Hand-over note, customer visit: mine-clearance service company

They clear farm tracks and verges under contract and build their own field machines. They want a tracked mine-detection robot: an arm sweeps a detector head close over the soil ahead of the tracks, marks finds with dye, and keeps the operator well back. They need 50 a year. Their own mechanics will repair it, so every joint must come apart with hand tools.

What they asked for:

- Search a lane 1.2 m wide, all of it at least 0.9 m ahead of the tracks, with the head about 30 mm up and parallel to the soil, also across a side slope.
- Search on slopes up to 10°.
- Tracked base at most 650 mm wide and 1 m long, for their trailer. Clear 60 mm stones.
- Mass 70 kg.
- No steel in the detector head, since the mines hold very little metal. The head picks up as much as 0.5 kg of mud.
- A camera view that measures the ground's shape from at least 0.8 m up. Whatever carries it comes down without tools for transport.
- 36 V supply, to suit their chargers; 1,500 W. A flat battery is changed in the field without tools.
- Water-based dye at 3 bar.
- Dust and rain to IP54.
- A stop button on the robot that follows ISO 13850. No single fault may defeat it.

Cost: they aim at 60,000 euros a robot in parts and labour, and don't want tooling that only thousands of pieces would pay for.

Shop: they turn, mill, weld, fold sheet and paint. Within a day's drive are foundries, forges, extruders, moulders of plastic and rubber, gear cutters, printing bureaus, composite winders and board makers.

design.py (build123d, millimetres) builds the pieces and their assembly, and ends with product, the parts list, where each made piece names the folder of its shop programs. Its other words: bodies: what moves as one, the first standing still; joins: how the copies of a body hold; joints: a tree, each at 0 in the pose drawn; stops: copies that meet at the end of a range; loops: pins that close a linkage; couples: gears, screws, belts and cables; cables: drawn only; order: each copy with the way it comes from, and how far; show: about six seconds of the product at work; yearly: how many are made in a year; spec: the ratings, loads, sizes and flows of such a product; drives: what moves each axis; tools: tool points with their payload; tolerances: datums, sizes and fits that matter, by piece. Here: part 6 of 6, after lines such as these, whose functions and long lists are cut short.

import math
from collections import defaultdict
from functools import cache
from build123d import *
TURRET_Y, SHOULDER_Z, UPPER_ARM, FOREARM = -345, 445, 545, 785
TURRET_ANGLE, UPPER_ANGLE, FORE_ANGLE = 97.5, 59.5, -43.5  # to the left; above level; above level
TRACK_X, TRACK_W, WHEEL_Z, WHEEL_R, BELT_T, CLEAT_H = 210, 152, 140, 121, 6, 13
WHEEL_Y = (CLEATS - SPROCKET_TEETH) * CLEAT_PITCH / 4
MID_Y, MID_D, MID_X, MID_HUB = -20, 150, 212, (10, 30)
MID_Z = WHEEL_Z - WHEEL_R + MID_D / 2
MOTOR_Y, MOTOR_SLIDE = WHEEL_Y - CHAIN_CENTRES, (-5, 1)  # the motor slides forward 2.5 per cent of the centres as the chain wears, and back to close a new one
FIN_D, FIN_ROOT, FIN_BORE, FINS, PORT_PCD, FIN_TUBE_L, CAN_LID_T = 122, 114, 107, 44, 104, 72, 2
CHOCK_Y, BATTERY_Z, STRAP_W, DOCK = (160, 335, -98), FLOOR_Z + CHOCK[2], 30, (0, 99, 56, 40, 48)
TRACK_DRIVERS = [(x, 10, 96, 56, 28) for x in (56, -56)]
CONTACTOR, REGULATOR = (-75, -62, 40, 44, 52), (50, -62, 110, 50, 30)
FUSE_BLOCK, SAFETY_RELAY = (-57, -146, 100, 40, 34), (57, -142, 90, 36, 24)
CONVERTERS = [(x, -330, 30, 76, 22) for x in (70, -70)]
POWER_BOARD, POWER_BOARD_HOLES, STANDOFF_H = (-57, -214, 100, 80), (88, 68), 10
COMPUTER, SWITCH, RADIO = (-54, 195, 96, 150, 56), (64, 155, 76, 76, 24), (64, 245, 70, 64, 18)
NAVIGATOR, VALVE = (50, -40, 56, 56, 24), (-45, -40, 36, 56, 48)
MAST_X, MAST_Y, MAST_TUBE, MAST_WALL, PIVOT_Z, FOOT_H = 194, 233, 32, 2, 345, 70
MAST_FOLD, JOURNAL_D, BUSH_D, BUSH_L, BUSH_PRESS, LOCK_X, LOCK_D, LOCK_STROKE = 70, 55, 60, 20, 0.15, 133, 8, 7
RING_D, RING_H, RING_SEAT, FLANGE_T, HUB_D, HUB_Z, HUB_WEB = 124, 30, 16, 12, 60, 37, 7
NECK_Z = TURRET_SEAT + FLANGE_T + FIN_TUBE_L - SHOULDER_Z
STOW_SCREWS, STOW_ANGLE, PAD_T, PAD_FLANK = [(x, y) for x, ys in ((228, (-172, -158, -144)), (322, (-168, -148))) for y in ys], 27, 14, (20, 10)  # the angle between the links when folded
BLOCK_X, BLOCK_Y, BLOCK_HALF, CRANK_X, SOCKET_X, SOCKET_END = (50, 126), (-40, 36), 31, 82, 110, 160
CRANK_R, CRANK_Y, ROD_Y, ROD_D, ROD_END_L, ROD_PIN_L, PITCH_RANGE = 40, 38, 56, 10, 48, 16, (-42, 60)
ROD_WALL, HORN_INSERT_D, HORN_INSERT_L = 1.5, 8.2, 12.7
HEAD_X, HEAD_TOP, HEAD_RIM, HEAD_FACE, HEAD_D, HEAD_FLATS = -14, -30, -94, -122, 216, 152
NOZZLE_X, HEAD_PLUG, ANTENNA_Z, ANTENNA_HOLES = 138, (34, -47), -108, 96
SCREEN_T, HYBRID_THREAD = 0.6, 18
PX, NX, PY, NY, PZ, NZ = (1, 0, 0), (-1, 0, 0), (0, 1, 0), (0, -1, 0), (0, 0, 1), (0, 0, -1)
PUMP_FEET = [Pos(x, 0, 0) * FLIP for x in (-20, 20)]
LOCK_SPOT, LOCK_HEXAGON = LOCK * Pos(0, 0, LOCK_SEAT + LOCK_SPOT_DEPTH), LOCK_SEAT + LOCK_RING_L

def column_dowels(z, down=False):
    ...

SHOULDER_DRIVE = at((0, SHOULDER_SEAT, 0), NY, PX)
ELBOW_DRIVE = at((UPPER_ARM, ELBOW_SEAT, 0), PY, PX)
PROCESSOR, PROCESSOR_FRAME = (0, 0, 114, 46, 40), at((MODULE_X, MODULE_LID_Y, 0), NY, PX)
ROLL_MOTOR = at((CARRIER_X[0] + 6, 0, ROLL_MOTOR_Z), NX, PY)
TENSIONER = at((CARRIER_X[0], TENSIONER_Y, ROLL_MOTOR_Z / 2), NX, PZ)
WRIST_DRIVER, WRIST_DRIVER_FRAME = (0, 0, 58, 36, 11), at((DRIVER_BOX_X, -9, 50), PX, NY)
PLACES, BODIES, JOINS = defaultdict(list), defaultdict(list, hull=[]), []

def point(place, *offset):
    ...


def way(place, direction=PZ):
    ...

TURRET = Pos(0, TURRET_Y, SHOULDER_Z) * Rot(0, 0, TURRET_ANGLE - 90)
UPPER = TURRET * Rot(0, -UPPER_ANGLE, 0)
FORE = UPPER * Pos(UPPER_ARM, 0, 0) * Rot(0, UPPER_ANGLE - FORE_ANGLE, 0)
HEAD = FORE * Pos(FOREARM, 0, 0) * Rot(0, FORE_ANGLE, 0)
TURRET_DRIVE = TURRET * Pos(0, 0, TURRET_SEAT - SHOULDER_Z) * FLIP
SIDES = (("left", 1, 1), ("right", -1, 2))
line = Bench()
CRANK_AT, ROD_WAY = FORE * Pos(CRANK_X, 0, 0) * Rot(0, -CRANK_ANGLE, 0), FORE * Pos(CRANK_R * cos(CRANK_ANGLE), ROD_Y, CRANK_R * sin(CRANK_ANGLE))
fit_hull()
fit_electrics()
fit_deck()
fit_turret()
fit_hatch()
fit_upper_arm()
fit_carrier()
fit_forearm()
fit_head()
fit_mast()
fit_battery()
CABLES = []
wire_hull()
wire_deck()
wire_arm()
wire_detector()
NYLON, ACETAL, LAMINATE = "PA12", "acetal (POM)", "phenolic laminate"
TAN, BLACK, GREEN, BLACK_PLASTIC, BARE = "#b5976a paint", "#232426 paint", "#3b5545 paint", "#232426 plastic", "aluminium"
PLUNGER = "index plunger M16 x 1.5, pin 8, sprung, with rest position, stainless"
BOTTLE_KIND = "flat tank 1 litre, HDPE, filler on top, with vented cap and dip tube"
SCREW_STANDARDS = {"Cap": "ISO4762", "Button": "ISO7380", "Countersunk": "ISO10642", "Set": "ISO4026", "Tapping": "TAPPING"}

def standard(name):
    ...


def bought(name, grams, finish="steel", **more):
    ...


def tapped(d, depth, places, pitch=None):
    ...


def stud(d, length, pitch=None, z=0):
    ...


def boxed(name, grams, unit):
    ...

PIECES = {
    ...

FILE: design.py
    "Bearing 6704 inner ring": bought("thin-section ball bearing 6704-ZZ, 20 x 27 x 4", 2),
    "Bearing 6704 outer ring": bought("thin-section ball bearing 6704-ZZ, 20 x 27 x 4", 4),
    "Mast bush": bought("plain polymer sleeve bearing 55 x 60 x 20, bore E10 once pressed in", 13, "dark grey plastic", material=ACETAL),
    "Plunger ring": bought("distance ring 16.2 x 19 x 4, stainless", 2.4),
    "Index plunger": bought(PLUNGER, 24, "stainless steel", threads=stud(16, 12.8, 1.5, z=LOCK_HEXAGON)),
    "Index plunger pin": bought(PLUNGER, 18, TAN),
    "Axle seal": bought("rotary shaft seal 25 x 42 x 7, type A, nbr", 11, "black rubber", material="rubber"),
    "Joint seal": bought("rotary shaft seal 60 x 80 x 8, type A, nbr", 26, "black rubber", material="rubber"),
    "Shoulder seal": bought("rotary shaft seal 130 x 150 x 10, type A, nbr", 65, "black rubber", material="rubber"),
    "Key 6x20": bought("parallel key DIN6885 A 6 x 6 x 20, steel C45", 5),
    "Track driver": boxed("brushless motor driver 48 V 40 A, CAN, brake output, safe torque off input", 190, TRACK_DRIVERS[0]),
    "Contactor": boxed("sealed contactor 48 V 150 A, coil 36 V, with mirror contact", 150, CONTACTOR),
    "Shunt regulator": boxed("shunt regulator 44 V 400 W with braking resistor, cooled through its base", 280, REGULATOR),
    "Fuse block": boxed("covered fuse block 58 V 150 A, five bolt-down fuses 10 to 40 A, with minus bar", 160, FUSE_BLOCK),
    "Safety relay": boxed("safety relay 24 V 2 W, two channels, two safety contacts, monitored reset and contactor feedback", 110, SAFETY_RELAY),
    "Converter 24 V": boxed("DC converter 36 V to 24 V 50 W", 110, CONVERTERS[0]),
    "Converter 12 V": boxed("DC converter 36 V to 12 V 100 W", 110, CONVERTERS[1]),
    "Computer": boxed("conduction-cooled computer 12 V 35 W, base to 85 C, Ethernet, CAN and eight 5 V digital inputs and outputs", 750, COMPUTER),
    "Network switch": boxed("Ethernet switch 10 ports 12 V 4 W, with 12 V on each port", 120, SWITCH),
    "Radio": boxed("conduction-cooled mesh radio 12 V 10 W, base to 85 C, 33 dBm", 90, RADIO),
    "Navigation unit": boxed("inertial and satellite navigation unit 12 V 2 W", 80, NAVIGATOR),
    "Dye valve": boxed("solenoid valve 2/2, 24 V 4 W, normally closed, for 4 mm tube", 110, VALVE),
    "Detector processor": boxed("radar and metal detector processor 36 V 15 W, Ethernet, with 12 V output and two coaxial ports", 320, PROCESSOR),
    "Wrist driver": boxed("two-axis motor driver 48 V 3 A, CAN, safe torque off input, with 12 V output", 45, WRIST_DRIVER),
    "Battery": bought("lithium-ion battery pack 36 V 750 Wh 120 A peak with protection, thermistor, main fuse, charge port, blind-mate plug and recessed handle", 5400, "black plastic"),
    "Battery dock": boxed("blind-mate battery socket 150 A with charge contacts", 120, DOCK),
    "Stop button": bought("sealed emergency stop button M22, two breaking contacts, 48 V 3 A", 50, "red plastic", threads=stud(22, 13, 1.5)),
    "Reset button": bought("sealed push button M22, one making contact, 48 V 3 A", 25, "blue plastic", threads=stud(22, 13, 1.5)),
    "Main switch": bought("sealed battery isolator switch M22, 48 V 150 A, with key", 140, "red plastic", threads=stud(22, 14, 1.5, z=14)),
    "Foam pad": bought("self-adhesive EPDM foam pad 50 x 30 x 3", 1, "black rubber", material="foam"),
    "Door pad": bought("self-adhesive EPDM foam pad 80 x 40 x 15", 6, "black rubber", material="foam"),
    "Switch nut": bought("thin brass nut M22 x 1.5", 6, "brass", threads=tapped(22, 3, [Pos(0, 0, 3)], 1.5)),
    "Panel nut": bought("thin plastic nut M12 x 1.5", 1, "black plastic", threads=tapped(12, 2.8, [Pos(0, 0, 2.8)], 1.5)),
    "Panel nut M18": bought("thin plastic nut M18 x 1", 1, "black plastic", threads=tapped(HYBRID_THREAD, 3, [Pos(0, 0, 3)], 1)),
    "Thumb screw M4x10": bought("high knurled screw M4 x 10, stainless", 7, "steel", threads=stud(4, 10)),
    "Thumb screw M4x16": bought("high knurled screw M4 x 16, stainless", 8, "steel", threads=stud(4, 16)),
    "Thumb screw M4x35": bought("high knurled screw M4 x 35, stainless", 10, "blackened steel", threads=stud(4, 35)),
    "Ring screw M4x12": bought("thumb screw M4 x 12 with folding pull ring, stainless", 11, "blackened steel", threads=stud(4, 12)),
    "Dye pump": bought("diaphragm pump 24 V 12 W, 3 bar, with relief valve, for 4 mm tube", 260, "black plastic", threads=tapped(4, 8, PUMP_FEET)),
    "Dye bottle": bought(BOTTLE_KIND, 102, "#cfc48f plastic", material="HDPE"),
    "Bottle cap": bought(BOTTLE_KIND, 8, "black plastic", material="HDPE"),
    "Bottle band": bought("webbing strap 22 mm, hook and loop", 15, "black plastic", material="webbing", flexible=True),
    "Camera module": bought("board camera 12 V 3 W with ring of eight lamps", 45, "black plastic"),
    "Camera window": bought("glass window 46 x 2", 8, "clear", material="glass"),
    "Stereo core": bought("stereo imager pair, baseline 210, with processor, 12 V 12 W", 220, "black plastic"),
    "Lens window": bought("glass window 40 x 3", 9, "clear", material="glass"),
    "Lamp": bought("sealed LED lamp 20 mm, 12 V 3 W", 4, "black plastic"),
    "Aerial": bought("sleeve dipole aerial 18 x 300 with coaxial socket", 110, "black plastic"),
    "Aerial tie": bought("cable tie 4.8 x 250, PA66", 2, "black plastic", material="PA6", flexible=True),
    "Cable tie": bought("cable tie 7.6 x 300, PA66", 4, "black plastic", material="PA6", flexible=True),
    "Charge lead clip": bought("nylon P-clip 5 mm, 10 wide, M4, black", 0.6, "black plastic", material="PA6", flexible=True),
    "Battery cable clip": bought("nylon P-clip 8 mm, 10 wide, M4, black", 0.75, "black plastic", material="PA6", flexible=True),
    "Ferrite": bought("ferrite sleeve 19 x 28, for 9 mm cable, in heat-shrink", 28, "black plastic"),
    "Panel socket": bought("circular connector M12, socket with plug, IP67", 24, "black plastic", threads=stud(12, 7, 1.5)),
    "Module socket": bought("shielded circular connector M12, socket with angled plug, IP67", 32, "black plastic", threads=stud(12, 7, 1.5)),
    "Hybrid socket": bought("shielded hybrid connector M18, two 50 ohm coaxial contacts to 3 GHz and five pins, socket with angled plug, IP67", 62, "black plastic", threads=stud(HYBRID_THREAD, 7, 1)),
    "Dye fitting": bought("bulkhead push-in fitting M12 for 4 mm tube", 9, "black plastic", threads=stud(12, 7, 1.5)),
    "Tube cartridge": bought("barbed push-in cartridge 8 x 10 for 4 mm tube, plastic", 1, "black plastic"),
    "Head plug": bought("plastic hybrid connector M18, two 50 ohm coaxial contacts to 3 GHz and five pins, socket with plug and elbow boot, IP67", 65, "black plastic", threads=stud(HYBRID_THREAD, 9, 1)),
    "Gland": bought("cable gland M12 x 1.5 for 3 to 6.5 mm, PA", 4, "black plastic", threads=stud(12, 7, 1.5)),
    "Drain": bought("one-way drain and breather plug M12 x 1.5, IP66", 4, "black plastic", threads=stud(12, 7, 1.5)),
    "Tube plug": bought("tube end plug for tube 50 x 50 x 3", 12, "black plastic", material="HDPE"),
    "Standoff": bought("brass board spacer M3 x 10, tapped through", 2, "brass", threads=tapped(3, STANDOFF_H, [Pos(0, 0, STANDOFF_H)])),
    "Wrist pin": bought("shoulder screw 12 x 40, M10, PEEK", 8, "black plastic", threads=stud(10, 10, z=-40)),
    "Rod pin": bought("shoulder screw 8 x 16, M6, titanium grade 5", 8, threads=stud(6, 9, z=-ROD_PIN_L)),
    "Nylon screw M5x16": bought("button head screw M5 x 16, glass-filled nylon", 1, "black plastic", threads=stud(5, 16)),
    "Head screw 2.9x9.5": bought("pan head tapping screw 2.9 x 9.5, titanium", 0.3, threads=stud(2.9, 9.5, -1.1)),
    "Head screw 2.9x16": bought("pan head tapping screw 2.9 x 16, titanium", 0.4, threads=stud(2.9, 16, -1.1)),
    "Head screw 4.2x13": bought("pan head tapping screw 4.2 x 13, titanium", 0.9, threads=stud(4.2, 13, -1.4)),
    "Head screw 4.2x16": bought("pan head tapping screw 4.2 x 16, titanium", 1, threads=stud(4.2, 16, -1.4)),
    "Flange bolt M6x16": bought("hex flange bolt M6 x 16, class 8.8, zinc plated, DIN 6921", 8.2, "zinc steel", threads=stud(6, 14, z=-2)),
    "Axle washer": bought("shaft end washer 8.4 x 28 x 3.5", 15),
    "Washer M10": bought("thick washer 10.3 x 20 x 3.5, stainless", 6),
    "Washer M12": bought("thick washer 12.3 x 24 x 3.5, stainless", 9),
    "Lock nut M4": standard("ISO10511 M4"),
    "Thin nut M6": standard("ISO4035 M6"),
    "Lock nut M10": standard("ISO7040 M10"),
    "Lock nut M12": standard("ISO7040 M12"),
    "Insert M10": bought("knurled insert for plastics M10 x 10, brass", 4, "brass", threads=tapped(10, 10, [Pos(0, 0, 10)])),
    "Insert M6": bought("knurled insert for plastics M6 x 12.7, brass", 2.6, "brass", threads=tapped(6, HORN_INSERT_L, [Pos(0, 0, HORN_INSERT_L)])),
    "Rivet nut M4": bought("blind rivet insert M4 x 10, flush head, stainless", 1, threads=tapped(4, 10, [Pos(0, 0, 10)])),
    "Rivet nut M5": bought("blind rivet insert M5 x 14, flush head, stainless", 2, threads=tapped(5, 14, [Pos(0, 0, 14)])),
    "Grommet": bought("rubber grommet for a 25 mm hole, 25 x 19, 2.5 mm panel", 3, "black rubber", material="rubber", flexible=True),
    "Dowel 3x12": standard("ISO2338 3x12"),
    "Dowel 4x12": standard("ISO2338 4x12"),
}
for name in PLACES:
    if name not in PIECES:
        PIECES[name] = standard(f"{SCREW_STANDARDS[name.split()[0]]} {name.split()[-1]}")
    elif "bought" not in PIECES[name]:
        PIECES[name].setdefault("folder", name.lower().replace(" ", "_"))


def hinge(name, parent, body, frame, axis, limits=None):
    return {"name": name, "type": "hinge", "on": parent, "moves": body, "at": point(frame), "axis": way(frame, axis), **({"range": limits} if limits else {})}


def drive(joint, by, rated, peak, speed, brake=True):
    return {"joint": joint, "by": by, "rated": rated, "peak": peak, "speed": speed, "brake": brake}


# To stow: the hoop is folded aft and the forearm into its pad; with the turret 4.3 degrees to the right, the elbow then lies between the cradle's slanted pads.
LAID_BACK, FOLDED = 169.7 - UPPER_ANGLE, STOW_ANGLE - 180 + UPPER_ANGLE - FORE_ANGLE
JOINTS = [
    hinge("turret", "hull", "turret", TURRET, PZ, [-100 - TURRET_ANGLE, 100 - TURRET_ANGLE]),
    hinge("shoulder", "turret", "upper arm", TURRET * SHOULDER_DRIVE, PZ, [-75, round(LAID_BACK, 1)]),
    hinge("elbow", "upper arm", "elbow carrier", UPPER * ELBOW_DRIVE, NZ, [FOLDED, 113]),
    hinge("wrist roll", "elbow carrier", "forearm", FORE, PX, [-35, 35]),
    hinge("wrist pitch", "forearm", "crank", CRANK_AT, NY, list(PITCH_RANGE)),  # it starts where the head nears the forearm; both ends lie equally far from the crank's dead points
    hinge("head", "forearm", "head", HEAD, NY),
    hinge("rod", "crank", "rod", ROD_WAY * Pos(CRANK_X, 0, 0), NY),
    hinge("turret rotor", "turret", "turret rotor", TURRET_DRIVE, PZ),
    hinge("shoulder rotor", "turret", "shoulder rotor", TURRET * SHOULDER_DRIVE, PZ),
    hinge("elbow rotor", "upper arm", "elbow rotor", UPPER * ELBOW_DRIVE, NZ),
    hinge("roll motor", "elbow carrier", "roll motor", FORE * ROLL_MOTOR, NZ),
    hinge("belt roller", "elbow carrier", "belt roller", FORE * TENSIONER, NZ),
    {**hinge("mast", "hull", "mast", Pos(0, MAST_Y, PIVOT_Z), NX, [0, MAST_FOLD]), "after": {f"{name} mast lock": LOCK_STROKE for name, _, _ in SIDES}, "holds_by": ["Index plunger pin-1", "Mast hub-1"]},
    *[{"name": f"{name} mast lock", "type": "slide", "on": "hull", "moves": f"{name} mast lock", "at": [side * LOCK_X, MAST_Y - JOURNAL_D / 2, PIVOT_Z], "axis": list(NY), "range": [0, LOCK_STROKE]} for name, side, _ in SIDES]]
STOPS = [{"joint": "mast", "at": 0, "between": ["Mast hub-1", "Dowel 4x12-1"]}, {"joint": "mast", "at": MAST_FOLD, "between": ["Mast foot-1", "Mast stop-1"]},
         {"joint": "elbow", "at": FOLDED, "between": ["Guard clamp-1", "Stow pad-1"]}]
COUPLES = [{"follows": f"{joint} rotor", "drive": joint, "ratio": -ratio, "between": [f"{joint.capitalize()} reducer input-1", f"{joint.capitalize()} reducer output-1"], "unit": True}
           for joint, ratio in (("turret", 100), ("shoulder", 160), ("elbow", 160))]
COUPLES.append({"follows": "roll motor", "drive": "wrist roll", "between": ["Motor pulley-1", "Roll pulley-1"], "belt": "Roll belt-1"})
COUPLES.append({"follows": "belt roller", "drive": "wrist roll", "between": ["Tensioner roller-1", "Roll pulley-1"], "belt": "Roll belt-1", "crossed": True})
DRIVES = [
    drive("turret", ["Stator-1", "Rotor-1"], 40, 82, 60),
    drive("shoulder", ["Stator-2", "Rotor-2"], 120, 180, 30),
    drive("elbow", ["Stator-3", "Rotor-3"], 40, 92, 45),
    drive("wrist roll", ["Wrist gearmotor-1", "Wrist gearmotor shaft-1"], 3, 8, 90, False),  # 126 N in the belt; the driver cuts off at 335 N
    drive("wrist pitch", ["Wrist gearmotor-2", "Wrist gearmotor shaft-2"], 5, 12, 90, False)]  # the parallelogram passes the whole torque to the head at every angle
# With the arm ahead, the mass centre lies 106 to 117 behind the idlers and 291 to 325 high. The controller takes the slope from the navigation unit,
# and limits the tracks so that even brakes that fall in can't pitch the head onto the ground from 30 above it, at full reach:
#   slope, degrees                      0     5    10    15
#   energy that puts the head down, J   1.7   1.3   0.85  0.41
#   speed, m/s                          0.18  0.15  0.12  0.08
#   energy at that speed, J             1.3   0.9   0.58  0.26
#   braking that lifts the stern, g     0.35  0.26  0.17  0.08
#   braking allowed, g                  0.18  0.13  0.09  0.04
# On a steeper slope it doesn't scan. With the arm drawn in and the head 250 up, it may drive at three times these speeds; faster only when stowed.
for name, side, n in SIDES:
    track = f"{name} track"
    for part, y, z in (("track", WHEEL_Y, WHEEL_Z), ("pinion", MOTOR_Y, WHEEL_Z), ("idler", -WHEEL_Y, WHEEL_Z), ("middle wheel", MID_Y, MID_Z)):
        JOINTS.append(hinge(f"{name} {part}", "hull", f"{name} {part}", Pos(side * TRACK_X, y, z), PX))
    COUPLES += [{"follows": f"{name} pinion", "drive": track, "between": [f"Pinion-{n}", f"Chain wheel-{n}"], "belt": f"Chain-{n}"},
                {"follows": f"{name} idler", "drive": track, "between": [f"Idler disc-{2 * n}", f"Sprocket-{n}"], "belt": f"Track belt-{n}"},
                {"follows": f"{name} middle wheel", "drive": track, "between": [f"Middle wheel-{n}", f"Sprocket-{n}"], "belt": f"Track belt-{n}"}]
    DRIVES.append(drive(track, [f"Track gearmotor-{n}", f"Track gearmotor shaft-{n}"], 25, 60, 1050))  # the speed on light load


def scan(turret, upper, fore, roll=0, tracks=0):
    """A pose from the links' angles above level, with the head kept level."""
    return {"turret": turret - TURRET_ANGLE, "shoulder": upper - UPPER_ANGLE, "elbow": fore - upper - FORE_ANGLE + UPPER_ANGLE, "wrist pitch": FORE_ANGLE - fore, "wrist roll": roll,
            "left track": tracks, "right track": tracks}


def close_dowels(places):
    """The column's dowels stand far apart, so their holes are held to a close position, and measured on every piece."""
    return {"features": [{"at": point(place, 0, 0, -3), "size": "H7", "position": 0.02} for place in places]}


product = {
    "name": "Tracked mine-detection robot",
    "yearly": 50,
    "pieces": PIECES,
    "bodies": dict(BODIES),
    "joins": JOINS,
    "joints": JOINTS,
    "stops": STOPS,
    "loops": [{"between": ["rod", "head"], "at": point(ROD_WAY, FOREARM, 0, 0), "axis": way(FORE, PY)}],
    "couples": COUPLES,
    "drives": DRIVES,
    "tools": [{"on": "Head skid-1", "at": point(HEAD, HEAD_X, 0, HEAD_FACE), "payload_kg": 0.5}],
    "tolerances": {"Turret column": close_dowels(column_dowels(0, down=True) + column_dowels(FIN_TUBE_L)),
                   "Shoulder housing": close_dowels(column_dowels(NECK_Z, down=True)),
                   "Joint housing": close_dowels(column_dowels(-FLANGE_T, down=True))},
    "cables": CABLES,
    "order": line.steps,
    "show": [
        {"move": scan(40, 27, -41), "seconds": 2},
        {"move": scan(-40, 27, -41, 12, tracks=100), "seconds": 2},
        {"move": scan(-40, 16, -31, -12, tracks=100), "seconds": 0.8},
        {"move": scan(40, 16, -31, tracks=200), "seconds": 2},
        {"move": scan(0, 60, -44, tracks=300), "seconds": 2}],
    "spec": {"grams": 70000, "volts": 36, "watts": 1500,
             "flows": [{"of": "water", "bar": 3, "in": point(HEAD, NOZZLE_X, 0, 26), "out": point(HEAD, NOZZLE_X, 0, -38), "bore": 1.5}]},  # the dye is water-based; of its way only the nozzle is listed
}
